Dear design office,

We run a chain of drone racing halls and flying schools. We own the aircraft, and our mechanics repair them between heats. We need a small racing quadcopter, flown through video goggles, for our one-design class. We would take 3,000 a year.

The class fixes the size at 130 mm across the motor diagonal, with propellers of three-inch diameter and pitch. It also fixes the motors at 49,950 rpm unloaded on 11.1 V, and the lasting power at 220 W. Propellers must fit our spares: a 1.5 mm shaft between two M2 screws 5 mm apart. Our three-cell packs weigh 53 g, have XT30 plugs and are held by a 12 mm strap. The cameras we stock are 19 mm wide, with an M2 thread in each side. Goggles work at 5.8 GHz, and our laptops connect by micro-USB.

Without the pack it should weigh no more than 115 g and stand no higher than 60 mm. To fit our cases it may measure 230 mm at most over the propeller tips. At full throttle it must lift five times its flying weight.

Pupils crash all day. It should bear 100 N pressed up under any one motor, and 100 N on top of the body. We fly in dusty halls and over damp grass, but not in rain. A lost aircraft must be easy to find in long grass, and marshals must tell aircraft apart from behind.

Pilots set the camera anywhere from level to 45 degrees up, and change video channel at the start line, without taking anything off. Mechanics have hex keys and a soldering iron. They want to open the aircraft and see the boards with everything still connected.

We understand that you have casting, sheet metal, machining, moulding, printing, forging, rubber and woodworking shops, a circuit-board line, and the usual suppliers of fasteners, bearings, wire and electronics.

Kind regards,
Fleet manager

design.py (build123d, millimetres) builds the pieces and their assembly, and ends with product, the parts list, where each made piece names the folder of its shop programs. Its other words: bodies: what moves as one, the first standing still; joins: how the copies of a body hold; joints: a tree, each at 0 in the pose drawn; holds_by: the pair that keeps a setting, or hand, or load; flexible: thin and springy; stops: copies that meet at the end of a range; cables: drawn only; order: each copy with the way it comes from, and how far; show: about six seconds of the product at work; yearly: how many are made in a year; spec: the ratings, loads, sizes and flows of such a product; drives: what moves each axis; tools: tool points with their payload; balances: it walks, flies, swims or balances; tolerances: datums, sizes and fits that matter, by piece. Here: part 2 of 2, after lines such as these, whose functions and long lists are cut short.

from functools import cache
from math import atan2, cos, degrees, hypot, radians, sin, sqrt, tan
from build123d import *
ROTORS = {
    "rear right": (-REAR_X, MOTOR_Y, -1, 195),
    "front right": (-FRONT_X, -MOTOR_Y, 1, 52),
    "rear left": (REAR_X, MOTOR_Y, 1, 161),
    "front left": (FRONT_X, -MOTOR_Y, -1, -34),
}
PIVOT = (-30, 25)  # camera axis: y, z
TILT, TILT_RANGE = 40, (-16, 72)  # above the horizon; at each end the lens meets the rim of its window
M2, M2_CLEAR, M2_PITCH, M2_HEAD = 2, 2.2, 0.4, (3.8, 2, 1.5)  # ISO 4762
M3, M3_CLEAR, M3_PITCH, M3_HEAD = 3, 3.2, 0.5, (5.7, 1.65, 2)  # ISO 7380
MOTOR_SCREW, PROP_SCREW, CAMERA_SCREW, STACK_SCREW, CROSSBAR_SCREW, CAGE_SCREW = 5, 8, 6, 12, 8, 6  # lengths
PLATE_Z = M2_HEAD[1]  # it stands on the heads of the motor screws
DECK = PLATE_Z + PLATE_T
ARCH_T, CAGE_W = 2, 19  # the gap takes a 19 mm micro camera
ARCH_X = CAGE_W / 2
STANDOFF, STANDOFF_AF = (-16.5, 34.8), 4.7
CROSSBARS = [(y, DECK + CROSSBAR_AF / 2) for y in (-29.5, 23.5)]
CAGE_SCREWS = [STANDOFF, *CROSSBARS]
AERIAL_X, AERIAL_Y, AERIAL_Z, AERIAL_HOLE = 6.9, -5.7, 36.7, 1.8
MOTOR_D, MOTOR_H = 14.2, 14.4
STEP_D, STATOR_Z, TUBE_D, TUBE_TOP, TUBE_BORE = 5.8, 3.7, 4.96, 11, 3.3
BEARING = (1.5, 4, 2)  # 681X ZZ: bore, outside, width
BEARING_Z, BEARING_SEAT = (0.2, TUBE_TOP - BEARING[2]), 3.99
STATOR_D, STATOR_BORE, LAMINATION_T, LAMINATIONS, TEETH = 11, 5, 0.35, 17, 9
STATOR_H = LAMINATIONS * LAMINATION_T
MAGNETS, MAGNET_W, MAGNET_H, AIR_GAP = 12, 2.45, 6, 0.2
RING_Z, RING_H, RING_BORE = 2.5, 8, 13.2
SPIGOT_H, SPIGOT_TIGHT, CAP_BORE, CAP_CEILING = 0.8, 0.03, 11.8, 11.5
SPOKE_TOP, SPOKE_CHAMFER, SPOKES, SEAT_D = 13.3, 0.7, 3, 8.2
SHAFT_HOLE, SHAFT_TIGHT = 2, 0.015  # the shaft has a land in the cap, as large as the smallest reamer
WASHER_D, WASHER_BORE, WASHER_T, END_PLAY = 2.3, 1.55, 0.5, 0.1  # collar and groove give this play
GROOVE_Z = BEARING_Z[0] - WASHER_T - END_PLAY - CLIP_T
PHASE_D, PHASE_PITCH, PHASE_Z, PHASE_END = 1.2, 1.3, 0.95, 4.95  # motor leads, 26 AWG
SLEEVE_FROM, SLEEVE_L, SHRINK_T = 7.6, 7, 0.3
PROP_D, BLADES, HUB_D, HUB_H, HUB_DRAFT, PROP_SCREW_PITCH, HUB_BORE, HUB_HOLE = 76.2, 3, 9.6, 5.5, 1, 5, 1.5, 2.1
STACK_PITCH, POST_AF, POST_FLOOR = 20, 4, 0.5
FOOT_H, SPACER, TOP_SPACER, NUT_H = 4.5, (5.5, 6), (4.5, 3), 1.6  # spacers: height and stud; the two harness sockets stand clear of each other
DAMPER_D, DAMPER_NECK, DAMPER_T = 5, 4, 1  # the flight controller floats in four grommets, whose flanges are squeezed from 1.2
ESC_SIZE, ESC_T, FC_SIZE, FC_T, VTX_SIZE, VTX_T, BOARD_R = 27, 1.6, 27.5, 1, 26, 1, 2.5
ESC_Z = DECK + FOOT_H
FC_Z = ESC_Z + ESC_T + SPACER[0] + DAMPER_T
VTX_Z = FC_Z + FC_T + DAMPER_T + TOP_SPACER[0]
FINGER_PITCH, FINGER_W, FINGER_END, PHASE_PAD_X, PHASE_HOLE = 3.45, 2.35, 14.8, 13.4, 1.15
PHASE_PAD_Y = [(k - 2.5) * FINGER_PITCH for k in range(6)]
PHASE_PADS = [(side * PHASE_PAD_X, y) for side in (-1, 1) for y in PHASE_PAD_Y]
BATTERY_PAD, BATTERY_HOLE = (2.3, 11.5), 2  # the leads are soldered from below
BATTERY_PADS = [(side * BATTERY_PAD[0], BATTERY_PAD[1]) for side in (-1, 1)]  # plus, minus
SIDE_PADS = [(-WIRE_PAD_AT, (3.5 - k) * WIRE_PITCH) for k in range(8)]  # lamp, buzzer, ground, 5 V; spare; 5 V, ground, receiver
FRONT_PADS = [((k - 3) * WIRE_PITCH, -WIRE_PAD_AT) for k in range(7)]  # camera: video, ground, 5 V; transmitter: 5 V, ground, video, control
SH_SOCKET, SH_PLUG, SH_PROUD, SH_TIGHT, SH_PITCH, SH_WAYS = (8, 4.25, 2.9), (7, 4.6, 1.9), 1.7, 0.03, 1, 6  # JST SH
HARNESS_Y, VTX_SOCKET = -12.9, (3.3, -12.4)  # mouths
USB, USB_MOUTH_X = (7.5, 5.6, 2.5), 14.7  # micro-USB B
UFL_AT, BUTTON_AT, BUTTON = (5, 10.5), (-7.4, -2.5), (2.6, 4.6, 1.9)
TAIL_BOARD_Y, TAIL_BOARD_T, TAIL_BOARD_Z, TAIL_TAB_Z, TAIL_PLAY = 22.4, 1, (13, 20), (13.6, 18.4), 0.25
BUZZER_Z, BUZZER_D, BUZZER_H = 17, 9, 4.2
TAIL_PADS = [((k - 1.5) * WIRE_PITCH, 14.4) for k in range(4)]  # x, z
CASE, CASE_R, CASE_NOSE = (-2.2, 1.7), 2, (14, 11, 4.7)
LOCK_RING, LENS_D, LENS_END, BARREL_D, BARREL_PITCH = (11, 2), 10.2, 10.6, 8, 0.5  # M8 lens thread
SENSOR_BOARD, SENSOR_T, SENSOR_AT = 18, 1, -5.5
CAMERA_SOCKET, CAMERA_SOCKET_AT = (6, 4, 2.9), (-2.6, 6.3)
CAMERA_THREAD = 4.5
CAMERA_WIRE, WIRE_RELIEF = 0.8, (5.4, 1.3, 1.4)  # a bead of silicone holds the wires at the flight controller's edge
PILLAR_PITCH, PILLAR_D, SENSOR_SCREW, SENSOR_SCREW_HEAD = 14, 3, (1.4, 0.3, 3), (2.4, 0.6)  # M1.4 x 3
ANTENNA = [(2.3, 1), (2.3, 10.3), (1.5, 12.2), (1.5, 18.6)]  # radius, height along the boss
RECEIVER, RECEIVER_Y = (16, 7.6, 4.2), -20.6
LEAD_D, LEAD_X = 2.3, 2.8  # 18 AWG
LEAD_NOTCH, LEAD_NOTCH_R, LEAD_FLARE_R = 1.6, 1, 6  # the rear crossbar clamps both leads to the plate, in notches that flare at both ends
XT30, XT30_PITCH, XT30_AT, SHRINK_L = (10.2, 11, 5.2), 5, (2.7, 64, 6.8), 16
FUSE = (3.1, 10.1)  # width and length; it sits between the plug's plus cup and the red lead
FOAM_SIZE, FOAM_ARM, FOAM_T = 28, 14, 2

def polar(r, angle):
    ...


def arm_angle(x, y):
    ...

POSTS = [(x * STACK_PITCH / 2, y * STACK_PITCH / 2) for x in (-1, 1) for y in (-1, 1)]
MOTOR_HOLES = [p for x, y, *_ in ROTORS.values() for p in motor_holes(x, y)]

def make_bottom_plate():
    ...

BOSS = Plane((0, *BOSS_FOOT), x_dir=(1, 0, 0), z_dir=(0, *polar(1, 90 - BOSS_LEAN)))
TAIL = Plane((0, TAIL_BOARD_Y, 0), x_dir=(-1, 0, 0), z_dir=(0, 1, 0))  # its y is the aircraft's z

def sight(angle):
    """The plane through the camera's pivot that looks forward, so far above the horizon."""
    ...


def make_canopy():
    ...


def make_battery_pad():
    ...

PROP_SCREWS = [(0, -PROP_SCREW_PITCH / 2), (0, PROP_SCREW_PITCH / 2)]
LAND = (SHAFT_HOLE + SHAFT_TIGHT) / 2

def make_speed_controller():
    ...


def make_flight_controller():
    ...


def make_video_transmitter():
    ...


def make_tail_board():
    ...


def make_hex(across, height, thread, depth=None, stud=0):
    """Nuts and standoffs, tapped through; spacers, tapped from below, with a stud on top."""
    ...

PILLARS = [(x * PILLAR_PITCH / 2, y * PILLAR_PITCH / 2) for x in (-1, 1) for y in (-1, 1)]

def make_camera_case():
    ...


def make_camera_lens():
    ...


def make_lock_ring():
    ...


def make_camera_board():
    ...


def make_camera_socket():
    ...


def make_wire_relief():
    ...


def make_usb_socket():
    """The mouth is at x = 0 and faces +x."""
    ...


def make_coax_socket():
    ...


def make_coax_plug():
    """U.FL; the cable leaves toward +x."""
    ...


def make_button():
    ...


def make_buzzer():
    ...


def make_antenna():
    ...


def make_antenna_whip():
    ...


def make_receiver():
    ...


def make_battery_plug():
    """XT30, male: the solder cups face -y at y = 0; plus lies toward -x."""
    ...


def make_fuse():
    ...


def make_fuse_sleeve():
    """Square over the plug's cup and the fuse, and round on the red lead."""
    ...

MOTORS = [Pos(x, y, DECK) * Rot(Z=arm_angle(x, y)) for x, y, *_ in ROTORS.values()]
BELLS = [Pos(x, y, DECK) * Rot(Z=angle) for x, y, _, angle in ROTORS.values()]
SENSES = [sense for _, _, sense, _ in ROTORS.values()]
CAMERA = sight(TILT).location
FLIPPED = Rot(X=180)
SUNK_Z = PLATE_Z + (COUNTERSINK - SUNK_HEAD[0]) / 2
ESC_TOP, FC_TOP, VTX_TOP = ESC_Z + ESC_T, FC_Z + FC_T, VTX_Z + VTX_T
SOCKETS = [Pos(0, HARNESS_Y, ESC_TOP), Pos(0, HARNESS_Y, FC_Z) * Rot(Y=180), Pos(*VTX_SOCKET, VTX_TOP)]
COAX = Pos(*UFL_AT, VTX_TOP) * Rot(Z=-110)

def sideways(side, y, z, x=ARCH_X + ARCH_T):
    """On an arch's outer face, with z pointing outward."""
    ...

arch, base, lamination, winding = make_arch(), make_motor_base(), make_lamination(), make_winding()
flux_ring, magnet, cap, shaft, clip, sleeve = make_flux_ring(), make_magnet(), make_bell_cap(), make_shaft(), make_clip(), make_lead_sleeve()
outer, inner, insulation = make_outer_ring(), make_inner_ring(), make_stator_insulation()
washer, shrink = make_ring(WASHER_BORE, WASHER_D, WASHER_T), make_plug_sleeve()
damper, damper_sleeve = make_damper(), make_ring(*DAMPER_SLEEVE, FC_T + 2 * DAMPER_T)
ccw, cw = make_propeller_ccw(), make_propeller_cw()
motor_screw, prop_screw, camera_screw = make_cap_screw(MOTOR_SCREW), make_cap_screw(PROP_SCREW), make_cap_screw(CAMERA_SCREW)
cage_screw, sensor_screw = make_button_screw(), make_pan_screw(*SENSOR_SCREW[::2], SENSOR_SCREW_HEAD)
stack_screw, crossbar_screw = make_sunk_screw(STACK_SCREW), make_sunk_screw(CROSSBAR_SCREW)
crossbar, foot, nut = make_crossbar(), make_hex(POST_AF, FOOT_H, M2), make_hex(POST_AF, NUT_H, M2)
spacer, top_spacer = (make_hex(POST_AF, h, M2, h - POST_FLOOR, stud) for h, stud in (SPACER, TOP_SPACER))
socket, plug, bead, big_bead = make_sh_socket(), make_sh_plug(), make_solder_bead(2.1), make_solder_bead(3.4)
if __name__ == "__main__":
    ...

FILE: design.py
    assembly = Compound(children=[
        Pos(Z=PLATE_Z) * make_bottom_plate(),  # Bottom plate-1
        Pos(Z=PLATE_Z - FOAM_T) * make_battery_pad(),  # Battery pad-1
        *[Plane.YZ.offset(x).location * arch for x in (-ARCH_X - ARCH_T, ARCH_X)],  # Arch
        sideways(1, *STANDOFF, -ARCH_X) * make_hex(STANDOFF_AF, CAGE_W, M3),  # Cage standoff-1
        *[Pos(0, y, z) * crossbar for y, z in CROSSBARS],  # Crossbar
        *[sideways(side, y, z) * cage_screw for side in (-1, 1) for y, z in CAGE_SCREWS],  # Cage screw
        *[Pos(0, y, SUNK_Z) * FLIPPED * crossbar_screw for y, _ in CROSSBARS],  # Crossbar screw
        Location() * make_canopy(),  # Canopy-1
        *[m * base for m in MOTORS],  # Motor base
        *[m * Pos(Z=STATOR_Z + k * LAMINATION_T) * lamination for m in MOTORS for k in range(LAMINATIONS)],  # Stator lamination
        *[m * insulation for m in MOTORS],  # Stator insulation
        *[m * winding for m in MOTORS],  # Stator winding
        *[m * sleeve for m in MOTORS],  # Lead sleeve
        *[m * Pos(Z=z) * outer for m in MOTORS for z in BEARING_Z],  # Bearing outer ring
        *[b * Pos(Z=z) * inner for b in BELLS for z in BEARING_Z],  # Bearing inner ring
        *[Pos(x, y, PLATE_Z) * FLIPPED * motor_screw for x, y in MOTOR_HOLES],  # Motor screw
        *[b * cap for b in BELLS],  # Bell cap
        *[b * flux_ring for b in BELLS],  # Flux ring
        *[b * Rot(Z=360 / MAGNETS * k) * magnet for b in BELLS for k in range(MAGNETS)],  # Rotor magnet
        *[b * shaft for b in BELLS],  # Motor shaft
        *[b * Pos(Z=BEARING_Z[0] - WASHER_T) * washer for b in BELLS],  # Shaft washer
        *[b * Pos(Z=GROOVE_Z) * clip for b in BELLS],  # Shaft clip
        *[b * Pos(Z=MOTOR_H) * cw for b, sense in zip(BELLS, SENSES) if sense < 0],  # Propeller CW
        *[b * Pos(Z=MOTOR_H) * ccw for b, sense in zip(BELLS, SENSES) if sense > 0],  # Propeller CCW
        *[b * Pos(x, y, MOTOR_H + HUB_H) * prop_screw for b in BELLS for x, y in PROP_SCREWS],  # Propeller screw
        *[Pos(x, y, SUNK_Z) * FLIPPED * stack_screw for x, y in POSTS],  # Stack screw
        *[Pos(x, y, DECK) * foot for x, y in POSTS],  # Stack foot
        *[Pos(x, y, ESC_TOP) * spacer for x, y in POSTS],  # Stack spacer
        *[Pos(x, y, FC_Z) * damper for x, y in POSTS],  # Damper grommet
        *[Pos(x, y, FC_Z - DAMPER_T) * damper_sleeve for x, y in POSTS],  # Damper sleeve
        *[Pos(x, y, FC_TOP + DAMPER_T) * top_spacer for x, y in POSTS],  # Top spacer
        *[Pos(x, y, VTX_TOP) * nut for x, y in POSTS],  # Stack nut
        Pos(Z=ESC_Z) * make_speed_controller(),  # Speed controller board-1
        Pos(Z=FC_Z) * make_flight_controller(),  # Flight controller board-1
        Pos(Z=VTX_Z) * make_video_transmitter(),  # Video transmitter board-1
        *[Pos(x, y, ESC_TOP) * bead for x, y in PHASE_PADS],  # Motor lead solder
        *[Pos(x, y, ESC_Z) * FLIPPED * big_bead for x, y in BATTERY_PADS],  # Battery lead solder
        *[s * socket for s in SOCKETS],  # Harness socket
        *[s * plug for s in SOCKETS],  # Harness plug
        Pos(USB_MOUTH_X, 0, FC_TOP) * make_usb_socket(),  # USB socket-1
        Pos(*BUTTON_AT, VTX_TOP) * make_button(),  # Channel button-1
        Pos(*UFL_AT, VTX_TOP) * make_coax_socket(),  # Coax socket-1
        COAX * make_coax_plug(),  # Coax plug-1
        BOSS.location * make_antenna(),  # Video antenna-1
        BOSS.location * make_antenna_whip(),  # Antenna whip-1
        TAIL.location * make_tail_board(),  # Tail board-1
        TAIL.location * Pos(0, BUZZER_Z, TAIL_BOARD_T) * make_buzzer(),  # Buzzer-1
        Pos(0, RECEIVER_Y, DECK) * make_receiver(),  # Radio receiver-1
        CAMERA * make_camera_case(),  # Camera case-1
        CAMERA * make_camera_lens(),  # Camera lens-1
        CAMERA * make_lock_ring(),  # Lens lock ring-1
        CAMERA * make_camera_board(),  # Camera module-1
        CAMERA * make_camera_socket(),  # Camera socket-1
        Pos(FRONT_PADS[1][0], (WIRE_RELIEF[1] - FC_SIZE) / 2, FC_TOP) * make_wire_relief(),  # Strain relief-1
        *[CAMERA * Pos(x, y, SENSOR_AT) * FLIPPED * sensor_screw for x, y in PILLARS],  # Camera module screw
        *[sideways(side, *PIVOT) * camera_screw for side in (-1, 1)],  # Camera screw
        Pos(*XT30_AT) * make_battery_plug(),  # Battery plug-1
        Pos(*XT30_AT) * Pos(XT30_PITCH / 2, 1) * Rot(X=90) * shrink,  # Plug sleeve-1
        Pos(*XT30_AT) * Pos(-XT30_PITCH / 2, -2) * Rot(X=90) * make_fuse(),  # Battery fuse-1
        Pos(*XT30_AT) * Pos(-XT30_PITCH / 2, 1) * Rot(X=90) * make_fuse_sleeve(),  # Fuse sleeve-1
    ])


# ================================================================ Product

def copies(name, count, group=0):
    """The names of so many copies; group counts the motors or levels that share a piece."""
    return [f"{name}-{group * count + k + 1}" for k in range(count)]


def lead(d, finish, points, bodies=()):
    """A cable through points; it passes each in the direction midway between the way in and the way out."""
    points = [Vector(*p) for p in points]
    ways = [(b - a).normalized() for a, b in zip(points, points[1:])]
    ways = [ways[0], *((a + b).normalized() for a, b in zip(ways, ways[1:])), ways[-1]]
    bodies = [*bodies, *["frame"] * (len(points) - len(bodies))]
    return {"d": d, "finish": finish, "through": [[body, [round(v, 2) for v in p], [round(v, 3) for v in w]] for body, p, w in zip(bodies, points, ways)]}


def on(place, *point):
    return tuple((place * Pos(*point)).position)


def motor_leads(motor, x, y):
    """Flat along the arm, up over the board's end beside the post, and out to a pad from inside."""
    sx, sy = (1 if x > 0 else -1), (1 if y > 0 else -1)
    for k in range(3):  # 0 runs next to the post
        across, spread = (1 - k) * PHASE_PITCH * sx * -sy, k * PHASE_PITCH
        arm = [on(motor, -s, across, z) for s, z in ((PHASE_END, PHASE_Z), (SLEEVE_FROM, PHASE_Z), (SLEEVE_FROM + SLEEVE_L + 0.5, PHASE_Z), (22, 0.7), (hypot(x, y) - 31, 0.7))]
        pad = PHASE_PAD_Y[5 - k]
        over = [(17 - 0.3 * spread, 14.6 + spread, DECK + 0.7), (11 - 0.3 * spread, 14.3 + spread, DECK + 2.8), (7.2 - 0.6 * spread, 14.8 + 0.7 * spread, ESC_TOP + 0.4 + 0.5 * spread),
                (6.5 - 0.65 * spread, 11, ESC_TOP + 2.8 + 0.45 * spread), (7.5 - 0.7 * spread, 7.5 - 1.2 * spread, ESC_TOP + 3 + 0.3 * spread),
                (10.4, min(pad, 6.5) - 0.3, ESC_TOP + 2.4), (PHASE_PAD_X - 0.5, pad - 0.3, ESC_TOP + 1)]
        yield lead(PHASE_D, "black rubber", arm + [(sx * a, sy * b, z) for a, b, z in over])


RED, BLACK, YELLOW, BLUE, WHITE, GREEN = "#d8362a rubber", "black rubber", "#e6c52e rubber", "#3a4fb8 rubber", "#dcdce2 rubber", "#b9c94a rubber"


def battery_leads():
    """Red runs from the plus pad to the fuse, on the square side of the plug."""
    px, py, pz = XT30_AT
    for side, colour in ((-1, RED), (1, BLACK)):
        x, end, bar, z = side * LEAD_X, px + side * XT30_PITCH / 2, CROSSBARS[1][0], DECK + LEAD_D / 2
        yield lead(LEAD_D, colour, [(side * BATTERY_PAD[0], BATTERY_PAD[1] + 1, ESC_Z - 1.4), (x, bar - 5, z + 0.1), (x, bar, DECK + LEAD_NOTCH / 2), (x, bar + 5, z),
                                    ((x + end) / 2, 38.5, pz), (end, py - SHRINK_L - 3, pz), (end, py - SHRINK_L, pz), (end, py - 2 - (FUSE[1] if side < 0 else 0), pz)])


def harnesses():
    pin = lambda k: (k - (SH_WAYS - 1) / 2) * SH_PITCH
    y, low, high = HARNESS_Y - SH_PROUD, ESC_TOP + SH_SOCKET[2] / 2, FC_Z - SH_SOCKET[2] / 2
    for k, colour in enumerate((RED, BLACK, YELLOW, BLUE, WHITE, YELLOW)):  # battery, ground, four throttles
        loop = [(pin(k), y - 1.3 - out, (low + high) / 2 + up) for out, up in (polar(0.6 * (high - low), a) for a in range(-90, 91, 30))]
        yield lead(0.55, colour, [(pin(k), y, low), *loop, (pin(k), y, high)])
    y, z = VTX_SOCKET[1] - SH_PROUD, VTX_TOP + SH_SOCKET[2] / 2
    for k, ((px, py), colour) in enumerate(zip(FRONT_PADS[3:], (RED, BLACK, YELLOW, BLUE))):
        x = VTX_SOCKET[0] + pin(k + 1)
        yield lead(0.8, colour, [(x, y, z), (x, y - 0.7, z), (x, y - 3.4, z - 3), ((x + px) / 2, y - 1.8, FC_TOP + 1.9), (px, py, FC_TOP + 0.4)])
    for k, ((px, py), colour) in enumerate(zip(FRONT_PADS, (YELLOW, BLACK, RED))):
        x, mouth, back = CAMERA_SOCKET_AT[0] + (k - 1) * 1.25, CAMERA_SOCKET_AT[1] - CAMERA_SOCKET[1] / 2, SENSOR_AT - CAMERA_SOCKET[2] / 2
        turns = [polar(2.9, a) for a in range(0, 541, 30)]  # slack for the whole tilt, and for the lifted cage
        coil = [(0.6 + 0.9 * k - 0.28 * n, -21.7 - out, 13.2 - down) for n, (out, down) in enumerate(turns)]
        z = FC_TOP + 0.6 * CAMERA_WIRE
        yield lead(CAMERA_WIRE, colour, [on(CAMERA, x, mouth, back), on(CAMERA, x + 0.2, mouth - 1.5, back - 0.3), ((x + coil[0][0]) / 2, -23.9, 18.5), *coil,
                                         ((coil[-1][0] + px) / 2, -18.6, z - 2.2), (px, -16, z), (px, -FC_SIZE / 2, z), (px, py, z)], ["camera"] * 2)
    for k, ((px, py), (x, z), colour) in enumerate(zip(SIDE_PADS, TAIL_PADS, (WHITE, GREEN, BLACK, RED))):
        high = FC_TOP + 3.3
        loop = [(1 + u, 0.5 + v, high) for u, v in (polar(3.8 + k, a) for a in range(210, 391, 30))]  # slack for the lifted cage
        yield lead(0.9, colour, [(px, py, FC_TOP + 0.45), (px + 2.6, py - 0.2, FC_TOP + 2), (-5.5 - 0.8 * k, py - 2.4 + 0.4 * k, high), *loop, (x + 1.6, 10.5, high), (x, 17.5, z + 2.6), (x, TAIL_BOARD_Y, z)])
    for k, ((px, py), colour) in enumerate(zip(SIDE_PADS[5:], (RED, BLACK, WHITE))):
        x, z = -4.6 - k, FC_TOP + 4.2 - 0.5 * k
        yield lead(0.8, colour, [(px, py, FC_TOP + 0.4), (px + 2.4, py + 0.3, FC_TOP + 2.7), (x - 1, py - 2, z), (x - 0.5, -12, z), (x - 1.6 - 0.1 * k, -17.5 - 0.6 * k, 20),
                                 (x - 1.2, -20 - 0.3 * k, 14), (x - 0.6, RECEIVER_Y, DECK + RECEIVER[2])])


def aerials():
    high = VTX_TOP + 2.6
    loop = [(u, v - 1.8, high) for u, v in (polar(5, a) for a in range(0, -181, -30))]  # slack for the lifted cage
    yield lead(1.1, BLACK, [on(COAX, 1.6, 0, 1.6), on(COAX, 3.6, 0, 1.7), (3.9, 3.5, high), *loop, (-3.8, 2.4, high), (-1.2, 6.6, high), (0, 11.1, high - 0.5),
                            on(BOSS.location, 0, -0.4, -1.2), on(BOSS.location, 0, 0, ANTENNA[0][1])])
    hole = Vector(-AERIAL_X, AERIAL_Y, AERIAL_Z)
    yield lead(1, "clear", [(-RECEIVER[0] / 2 + 0.6, RECEIVER_Y + 2, DECK + RECEIVER[2]), (-8.6, -17.5, 15), (-8.6, -16.2, 24), (-7.4, -12.2, 29.3), hole - BOSS.z_dir * 3, hole + BOSS.z_dir * 1.5,
                            (-6.5, 3, 41.8), (-5, 21.5, 45.8)])


def tapped(d, pitch, start, end, male=False):
    return {"male": male, "d": d, "pitch": pitch, "from": list(start), "to": list(end)}


def lens_thread(start, end, male=False):
    return tapped(BARREL_D, BARREL_PITCH, (0, 0, start), (0, 0, end), male)


def nylon_post(height, stud):
    return {"bought": f"nylon spacer M2 x {height} + {stud}, male-female", "material": "PA6", "finish": NYLON,
            "threads": [tapped(M2, M2_PITCH, (0, 0, 0), (0, 0, height - POST_FLOOR)), tapped(M2, M2_PITCH, (0, 0, height), (0, 0, height + stud), True)]}


def step(names, way, travel):
    return {"put": [names] if isinstance(names, str) else names, "from": [round(v, 4) for v in way], "travel": travel}


def propeller_name(k):
    return f"Propeller {'CCW' if SENSES[k] > 0 else 'CW'}-{SENSES[:k + 1].count(SENSES[k])}"


def rotor_copies(k):
    return [*(f"{name}-{k + 1}" for name in ("Bell cap", "Flux ring", "Motor shaft", "Shaft washer", "Shaft clip")), propeller_name(k), *copies("Rotor magnet", MAGNETS, k),
            *(c for name in ("Bearing inner ring", "Propeller screw") for c in copies(name, 2, k))]


def motor_joins(k):
    base, coat, cap, ring, shaft = (f"{name}-{k + 1}" for name in ("Motor base", "Stator insulation", "Bell cap", "Flux ring", "Motor shaft"))
    core = copies("Stator lamination", LAMINATIONS, k)
    return [*([sheet, base, "glue"] for sheet in core), *([a, b, "glue"] for a, b in zip(core, core[1:])), [coat, core[0], "glue"], [coat, core[-1], "glue"],
            [f"Stator winding-{k + 1}", coat, "tie"], *([outer, base, "press"] for outer in copies("Bearing outer ring", 2, k)), [shaft, cap, "press"], [ring, cap, "press"],
            *([m, seat, "glue"] for m in copies("Rotor magnet", MAGNETS, k) for seat in (ring, cap)), [f"Shaft clip-{k + 1}", shaft, "snap"]]


ABOVE, BELOW, LEFT, RIGHT, AHEAD = (0, 0, 1), (0, 0, -1), (1, 0, 0), (-1, 0, 0), (0, -1, 0)


def motor_steps(k):
    n, core = k + 1, copies("Stator lamination", LAMINATIONS, k)
    bearings = [list(pair) for pair in zip(copies("Bearing outer ring", 2, k), copies("Bearing inner ring", 2, k))]
    return [{"group": f"stator {n}", "steps": [{"put": core[:1]}, *(step(sheet, ABOVE, 2) for sheet in core[1:]),
                                               {"put": [f"Stator insulation-{n}"], "in_place": "poured"}, {"put": [f"Stator winding-{n}"], "in_place": "wound"}]},
            {"group": f"bell {n}", "steps": [{"put": [f"Bell cap-{n}"]}, step(f"Flux ring-{n}", BELOW, 5), step(copies("Rotor magnet", MAGNETS, k), BELOW, 10), step(f"Motor shaft-{n}", BELOW, 20)]},
            {"group": f"motor {n}", "steps": [{"put": [f"Motor base-{n}"]}, step(bearings[0], BELOW, 5), step(bearings[1], ABOVE, 5), step(f"@stator {n}", ABOVE, 14), step(f"@bell {n}", ABOVE, 16),
                                              step(f"Shaft washer-{n}", BELOW, 4), step(f"Shaft clip-{n}", (*polar(-1, list(ROTORS.values())[k][3]), 0), 10)]}]


CARBON, PURPLE, ANODISED, NYLON, BLACK_STEEL = "#262628 plastic", "#7a3fd2 plastic", "#1c1c1e anodised", "#1a1a1a plastic", "blackened steel"
CAMERA_UNIT = "FPV camera, 19 mm micro, 5 V 0.6 W, with lens and lock ring"
BEARING_UNIT = "ball bearing 681X ZZ, 1.5 x 4 x 2"
ANTENNA_UNIT = "5.8 GHz sleeve dipole antenna, in heat-shrink"
CAMERA_PARTS = ["Camera case-1", "Camera lens-1", "Lens lock ring-1", "Camera module-1", "Camera socket-1", *copies("Camera module screw", 4)]
RPM = 4500 * 11.1  # unloaded, on three cells

product = {
    "name": "FPV racing quadcopter drone, 130 mm",
    "yearly": 3000,
    "balances": True,
    "pieces": {
        "Bottom plate": {"folder": "bottom_plate", "material": "FR4", "finish": CARBON},
        "Arch": {"folder": "arch", "material": "FR4", "finish": CARBON},
        "Canopy": {"folder": "canopy", "material": "PA12", "finish": PURPLE},
        "Crossbar": {"folder": "crossbar", "material": "PA6-GF30", "finish": NYLON},  # an insulator, for it grips both battery leads
        "Battery pad": {"folder": "battery_pad", "material": "foam", "finish": "black rubber"},
        "Motor base": {"folder": "motor_base", "material": "aluminium 6061-T6", "finish": ANODISED},
        "Stator lamination": {"folder": "stator_lamination", "material": "electrical steel M270-35A", "finish": "steel"},
        "Bell cap": {"folder": "bell_cap", "material": "aluminium 6061-T6", "finish": ANODISED},
        "Flux ring": {"folder": "flux_ring", "material": "mild steel S235", "finish": BLACK_STEEL},
        "Motor shaft": {"folder": "motor_shaft", "material": "stainless steel 420", "finish": "stainless steel"},
        "Propeller CW": {"folder": "propeller_cw", "material": "PA6", "finish": "#a468e6 plastic"},
        "Propeller CCW": {"folder": "propeller_ccw", "material": "PA6", "finish": "#a468e6 plastic"},
        "Speed controller board": {"folder": "speed_controller", "material": "FR4", "finish": NYLON},
        "Flight controller board": {"folder": "flight_controller", "material": "FR4", "finish": NYLON},
        "Video transmitter board": {"folder": "video_transmitter", "material": "FR4", "finish": NYLON},
        "Tail board": {"folder": "tail_board", "material": "FR4", "finish": NYLON},
        "Stator winding": {"bought": "enamelled copper wire 0.3, three-phase winding of a brushless motor, 4500 rpm/V, 10 A", "material": "copper", "finish": "copper", "grams": 1.2},
        "Stator insulation": {"bought": "insulating epoxy resin, a powder that is fused on the stack", "material": "epoxy resin", "finish": "#4f9a48 plastic", "grams": 0.05},
        "Rotor magnet": {"bought": f"arc magnet N52H, {MAGNET_H} x {MAGNET_W} x 0.9", "material": "steel", "finish": "nickel", "grams": 0.1},
        "Bearing outer ring": {"bought": BEARING_UNIT, "material": "steel", "finish": "steel", "grams": 0.09},
        "Bearing inner ring": {"bought": BEARING_UNIT, "material": "steel", "finish": "steel", "grams": 0.04},
        "Shaft washer": {"bought": "brass shim washer 1.5 x 2.3 x 0.5", "material": "brass", "finish": "brass"},
        "Shaft clip": {"bought": "E-clip DIN 6799 size 1.2", "material": "spring steel", "finish": BLACK_STEEL, "flexible": True},
        "Lead sleeve": {"bought": "heat-shrink sleeve 4 x 7", "material": "rubber", "finish": "black rubber"},
        "Plug sleeve": {"bought": "heat-shrink sleeve 4 x 17", "material": "rubber", "finish": "black rubber"},
        "Battery fuse": {"bought": "surface-mount fuse 40 A, 60 V DC, 10.1 x 3.1 x 3.1", "material": "glass", "finish": "white plastic", "grams": 0.3},
        "Fuse sleeve": {"bought": "heat-shrink sleeve 6 x 17, 3:1, glue-lined", "material": "rubber", "finish": "black rubber"},
        # Screws that the owner takes out carry a nylon patch; those of camera and stack are held by their plastic threads
        "Motor screw": {"bought": f"ISO4762 M2x{MOTOR_SCREW}, with thread lock", "finish": BLACK_STEEL},
        "Propeller screw": {"bought": f"ISO4762 M2x{PROP_SCREW}, with nylon patch", "finish": BLACK_STEEL},
        "Camera screw": {"bought": f"ISO4762 M2x{CAMERA_SCREW}", "finish": BLACK_STEEL},
        "Cage screw": {"bought": f"ISO7380 M3x{CAGE_SCREW}, with nylon patch", "finish": BLACK_STEEL},
        "Crossbar screw": {"bought": f"ISO10642 M2x{CROSSBAR_SCREW}, with nylon patch", "finish": BLACK_STEEL},
        "Stack screw": {"bought": f"ISO10642 M2x{STACK_SCREW}", "finish": BLACK_STEEL},
        "Cage standoff": {"bought": "hexagon standoff M3 x 19, aluminium", "material": "aluminium", "finish": ANODISED, "threads": [tapped(M3, M3_PITCH, (0, 0, 0), (0, 0, CAGE_W))]},
        "Stack foot": {"bought": f"nylon spacer M2 x {FOOT_H}, tapped through", "material": "PA6", "finish": NYLON, "threads": [tapped(M2, M2_PITCH, (0, 0, 0), (0, 0, FOOT_H))]},
        "Stack spacer": nylon_post(*SPACER),
        "Top spacer": nylon_post(*TOP_SPACER),
        "Stack nut": {"bought": "nylon nut M2", "material": "PA6", "finish": NYLON, "threads": [tapped(M2, M2_PITCH, (0, 0, 0), (0, 0, NUT_H))]},
        "Damper grommet": {"bought": f"silicone damping grommet, 30 Shore A, for a {DAMPER_NECK} mm hole", "material": "silicone", "finish": "black rubber"},
        "Damper sleeve": {"bought": "nylon spacer sleeve M2, 3 x 3, unthreaded", "material": "PA6", "finish": NYLON},
        "Strain relief": {"bought": "neutral-cure silicone adhesive, one bead", "material": "silicone", "finish": "black rubber"},
        "Motor lead solder": {"bought": "solder SAC305, joint of a 26 AWG lead", "material": "tin", "finish": "chrome", "grams": 0.03},
        "Battery lead solder": {"bought": "solder SAC305, joint of an 18 AWG lead", "material": "tin", "finish": "chrome", "grams": 0.1},
        "Harness socket": {"bought": "JST SH socket SM06B-SRSS-TB, 1 A", "material": "PA6", "finish": "#ece6d2 plastic", "grams": 0.12},
        "Harness plug": {"bought": "JST SH plug SHR-06V-S-B, 1 A", "material": "PA6", "finish": "white plastic", "grams": 0.08},
        "USB socket": {"bought": "micro-USB B socket", "material": "stainless steel", "finish": "chrome", "grams": 0.25},
        "Channel button": {"bought": "side-push tactile button, surface mount", "material": "PA6", "finish": "#ece6d2 plastic", "grams": 0.05},
        "Coax socket": {"bought": "U.FL socket", "material": "brass", "finish": "brass", "grams": 0.02},
        "Coax plug": {"bought": "U.FL plug", "material": "brass", "finish": "brass", "grams": 0.05},
        "Video antenna": {"bought": ANTENNA_UNIT, "material": "rubber", "finish": "black rubber", "grams": 1.1},
        "Antenna whip": {"bought": ANTENNA_UNIT, "material": "PTFE", "finish": "clear", "grams": 0.02},
        "Buzzer": {"bought": "active magnetic buzzer 9 x 4.2, 5 V 30 mA", "material": "PBT-GF30", "finish": NYLON, "grams": 0.8},
        "Radio receiver": {"bought": "2.4 GHz radio receiver, 5 V 30 mA, in clear heat-shrink", "material": "FR4", "finish": "#7d7a68 plastic", "grams": 1.1},
        "Camera case": {"bought": CAMERA_UNIT, "material": "ABS", "finish": "#f2c71c plastic", "grams": 1.5,
                        "threads": [tapped(M2, M2_PITCH, (side * ARCH_X, 0, 0), (side * (ARCH_X - CAMERA_THREAD), 0, 0)) for side in (-1, 1)] + [lens_thread(CASE[0], CASE_NOSE[2])]
                        + [tapped(*SENSOR_SCREW[:2], (x, y, SENSOR_AT + SENSOR_T), (x, y, SENSOR_AT + SENSOR_T + SENSOR_SCREW[2])) for x, y in PILLARS]},
        "Camera lens": {"bought": CAMERA_UNIT, "material": "glass", "finish": "#141416 plastic", "grams": 1.8, "threads": [lens_thread(CASE[0], CASE_NOSE[2] + LOCK_RING[1], True)]},
        "Lens lock ring": {"bought": CAMERA_UNIT, "material": "aluminium", "finish": "aluminium", "grams": 0.2, "threads": [lens_thread(CASE_NOSE[2], CASE_NOSE[2] + LOCK_RING[1])]},
        "Camera module": {"bought": CAMERA_UNIT, "material": "FR4", "finish": NYLON, "grams": 1.6},
        "Camera module screw": {"bought": "pan head screw M1.4 x 3", "material": "steel", "finish": "nickel",
                                "threads": [tapped(*SENSOR_SCREW[:2], (0, 0, 0), (0, 0, -SENSOR_SCREW[2]), True)]},
        "Camera socket": {"bought": CAMERA_UNIT, "material": "PA6", "finish": "#ece6d2 plastic", "grams": 0.2},
        "Battery plug": {"bought": "XT30 battery plug, male, 30 A, supply inlet for 2 to 4 lithium cells", "material": "PA6", "finish": "#f4cf3c plastic", "grams": 1},
    },
    # The bell's two press fits and the bearing seats are held closer than turning usually does
    "tolerances": {
        "Motor base": {"features": [{"at": [0, 0, z + BEARING[2] / 2], "d": BEARING_SEAT, "size": "JS6"} for z in BEARING_Z]},
        "Bell cap": {"features": [{"at": [0, 0, SPOKE_TOP], "d": SHAFT_HOLE, "size": "H6"},
                                  {"at": [(RING_BORE + SPIGOT_TIGHT) / 2, 0, RING_Z + RING_H - SPIGOT_H / 2], "size": "js6"}]},
        "Flux ring": {"features": [{"at": [RING_BORE / 2, 0, RING_Z + RING_H / 2], "size": "JS6"}]},
        "Motor shaft": {"features": [{"at": [LAND, 0, SPOKE_TOP], "size": "js5"}]},
    },
    "bodies": {"frame": ["Bottom plate-1"], "camera": CAMERA_PARTS + copies("Camera screw", 2), **{f"{name} rotor": rotor_copies(k) for k, name in enumerate(ROTORS)}},
    "joins": [
        *(join for k in range(4) for join in motor_joins(k)),
        ["Battery pad-1", "Bottom plate-1", "glue"], ["Radio receiver-1", "Bottom plate-1", "glue"],  # both by adhesive tape
        ["Strain relief-1", "Flight controller board-1", "glue"], *([grommet, "Flight controller board-1", "snap"] for grommet in copies("Damper grommet", 4)),
        ["Video antenna-1", "Canopy-1", "press"], ["Buzzer-1", "Tail board-1", "solder"], ["Camera socket-1", "Camera module-1", "solder"],
        *([bead, "Speed controller board-1", "solder"] for bead in copies("Motor lead solder", 12) + copies("Battery lead solder", 2) + ["Harness socket-1"]),
        *([part, "Flight controller board-1", "solder"] for part in ("Harness socket-2", "USB socket-1")),
        *([part, "Video transmitter board-1", "solder"] for part in ("Harness socket-3", "Channel button-1", "Coax socket-1")),
        # The plugs go in and come out by hand: those of the harnesses hold by friction, that of the coax snaps on
        *([plug, socket, "press"] for plug, socket in zip(copies("Harness plug", 3), copies("Harness socket", 3))), ["Coax plug-1", "Coax socket-1", "press"],
        ["Battery fuse-1", "Battery plug-1", "solder"],
        ["Plug sleeve-1", "Battery plug-1", "crimp"], ["Fuse sleeve-1", "Battery fuse-1", "crimp"],  # shrunk on by heat
    ],
    "joints": [
        *({"name": f"{name} propeller", "type": "hinge", "on": "frame", "moves": f"{name} rotor", "at": [x, y, DECK + STATOR_Z + STATOR_H / 2], "axis": [0, 0, 1]} for name, (x, y, *_) in ROTORS.items()),
        {"name": "camera tilt", "type": "hinge", "on": "frame", "moves": "camera", "at": [0, *PIVOT], "axis": [-1, 0, 0], "range": [end - TILT for end in TILT_RANGE],
         "holds_by": ["Camera case-1", "Arch-2"]},
    ],
    "stops": [{"joint": "camera tilt", "at": end - TILT, "between": ["Camera lens-1", "Canopy-1"]} for end in TILT_RANGE],
    # 2.1 mN m per ampere: 5 A lasting, 10 A at the peak. The speed is that without load; at full throttle three cells sag to about 9.5 V,
    # and a propeller holds the motor to about 34,000 rpm, at 2.3 N of thrust
    "drives": [{"joint": f"{name} propeller", "by": [f"Stator winding-{k + 1}", f"Flux ring-{k + 1}"], "rated": 0.01, "peak": 0.02, "speed": RPM * 6} for k, name in enumerate(ROTORS)],
    # It has no tool. Its load is the owner's battery, three cells of 600 mAh, on a strap that passes under the speed controller
    "tools": [{"on": "Bottom plate-1", "at": [0, 0, PLATE_Z], "payload_kg": 0.053}],

    # Rails and what they feed:
    #   VBAT 7.4 to 16.8 V, 20 A lasting, 40 A in bursts: XT30 plug, two 18 AWG leads, speed controller. Pulling the plug is the only switch.
    #     The propellers suit three cells; on four, the flight controller, which reads the voltage, is set to three quarters of its output.
    #     A 40 A fuse sits in the red lead at the plug; overlay and buzzer warn of a low battery. The propellers' wash cools the boards.
    #     A diode clamps surges at 28 V, under the 30 V of the transistors; the gate drivers have a filtered rail that is held to 18 V.
    #     Each motor: three half bridges of the speed controller, three 26 AWG leads, 10 A at the peak; no brake, no encoder (back EMF).
    #     Flight controller: VBAT, ground and four throttle lines through the six-way harness, 1 A.
    #   5 V, 3 A, from the flight controller's converter: transmitter 0.5 A (four wires), camera 0.12 A (three), receiver 0.03 A (three),
    #     lamps and buzzer 0.15 A (four).
    #   3.3 V, from a regulator on each board of the stack: processors, inertial sensor, radio chips.
    #   Stop: the radio's arming switch, or the loss of its signal, cuts all four throttles.
    # Coax, camera wires and tail wires have loops of slack, so that they are connected with the cage lifted clear of the stack.
    "cables": [*(c for m, (x, y, *_) in zip(MOTORS, ROTORS.values()) for c in motor_leads(m, x, y)), *battery_leads(), *harnesses(), *aerials()],
    "order": [
        *(s for k in range(4) for s in motor_steps(k)),
        # The battery leads are soldered under the speed controller before it is fitted; their plug follows as a step of its own
        {"group": "speed controller", "steps": [{"put": ["Speed controller board-1"]}, step("Harness socket-1", ABOVE, 5), step(copies("Battery lead solder", 2), BELOW, 5)]},
        {"group": "flight controller", "steps": [{"put": ["Flight controller board-1"]}, step("Harness socket-2", BELOW, 5), step("USB socket-1", ABOVE, 5),
                                                 step(copies("Damper grommet", 4), ABOVE, 5), step(copies("Damper sleeve", 4), ABOVE, 5)]},
        {"group": "transmitter", "steps": [{"put": ["Video transmitter board-1"]}, step(["Harness socket-3", "Channel button-1", "Coax socket-1"], ABOVE, 5)]},
        {"group": "tail", "steps": [{"put": ["Tail board-1"]}, step("Buzzer-1", (0, 1, 0), 8)]},
        # The camera is bought whole, with its module screwed on
        {"group": "camera", "steps": [{"put": CAMERA_PARTS[:5]}, step(CAMERA_PARTS[5:], -sight(TILT).z_dir, 6)]},
        # The canopy holds the standoff against turning, and the tail board in its seats; the camera is screwed to the first arch as it goes in
        {"group": "cage", "steps": [{"put": ["Canopy-1"]}, step(["Video antenna-1", "Antenna whip-1"], BOSS.z_dir, 10), step("@tail", AHEAD, 12), step("Cage standoff-1", LEFT, 20),
                                    step("Arch-1", RIGHT, 8), step("Cage screw-1", RIGHT, 10), {"put": ["@camera"], "path": [list(sight(TILT / 2).z_dir * -6), [30, 0, 0]]},
                                    step("Camera screw-1", RIGHT, 8), step("Arch-2", LEFT, 8), step("Cage screw-4", LEFT, 10), step("Camera screw-2", LEFT, 8)]},
        {"group": "battery lead", "steps": [{"put": ["Battery plug-1"]}, step("Battery fuse-1", AHEAD, 6), step(["Plug sleeve-1", "Fuse sleeve-1"], AHEAD, 14)]},
        {"put": ["Bottom plate-1"]},
        step(copies("Stack screw", 4), BELOW, 16), step(copies("Stack foot", 4), ABOVE, 13),
        *(step(f"@motor {k + 1}", ABOVE, 10) for k in range(4)), step(copies("Motor screw", 16), BELOW, 8),
        *(step(f"Lead sleeve-{k + 1}", (*polar(-1, arm_angle(x, y)), 0), 10) for k, (x, y, *_) in enumerate(ROTORS.values())),
        step("@speed controller", ABOVE, 10), step("@battery lead", (0, 1, 0), 10), step(copies("Motor lead solder", 12), ABOVE, 5),
        # The leads are laid in the notches in plain view. The crossbars' screws are tightened once the canopy's saddles have set the bars square
        step(copies("Crossbar", 2), ABOVE, 10), step(copies("Crossbar screw", 2), BELOW, 10),
        step("Harness plug-1", AHEAD, 6), step(copies("Stack spacer", 4), ABOVE, 8), step("@flight controller", ABOVE, 10), step("Harness plug-2", AHEAD, 6),
        step("Strain relief-1", ABOVE, 5), step(copies("Top spacer", 4), ABOVE, 8),
        step("@transmitter", ABOVE, 10), step(copies("Stack nut", 4), ABOVE, 6), step("Harness plug-3", AHEAD, 6), step("Coax plug-1", ABOVE, 5),
        step("Radio receiver-1", ABOVE, 30), step("@cage", ABOVE, 35), step(["Cage screw-2", "Cage screw-3"], RIGHT, 10), step(["Cage screw-5", "Cage screw-6"], LEFT, 10),
        step([propeller_name(k) for k in range(4)], ABOVE, 10), step(copies("Propeller screw", 8), ABOVE, 12), step("Battery pad-1", BELOW, 5),
    ],
    "show": [
        {"move": {"camera tilt": -TILT - 5}, "seconds": 0.8},
        {"move": {"camera tilt": 0}, "seconds": 0.8},
        {"light": True, "seconds": 0.4},
        {"move": {f"{name} propeller": 360 * sense for name, (_, _, sense, _) in ROTORS.items()}, "seconds": 1.2},
        {"move": {f"{name} propeller": 2520 * sense for name, (_, _, sense, _) in ROTORS.items()}, "seconds": 3, "steady": True},
    ],
    "spec": {"grams": 93, "volts": 11.1, "watts": 220, "rpm": RPM},
}
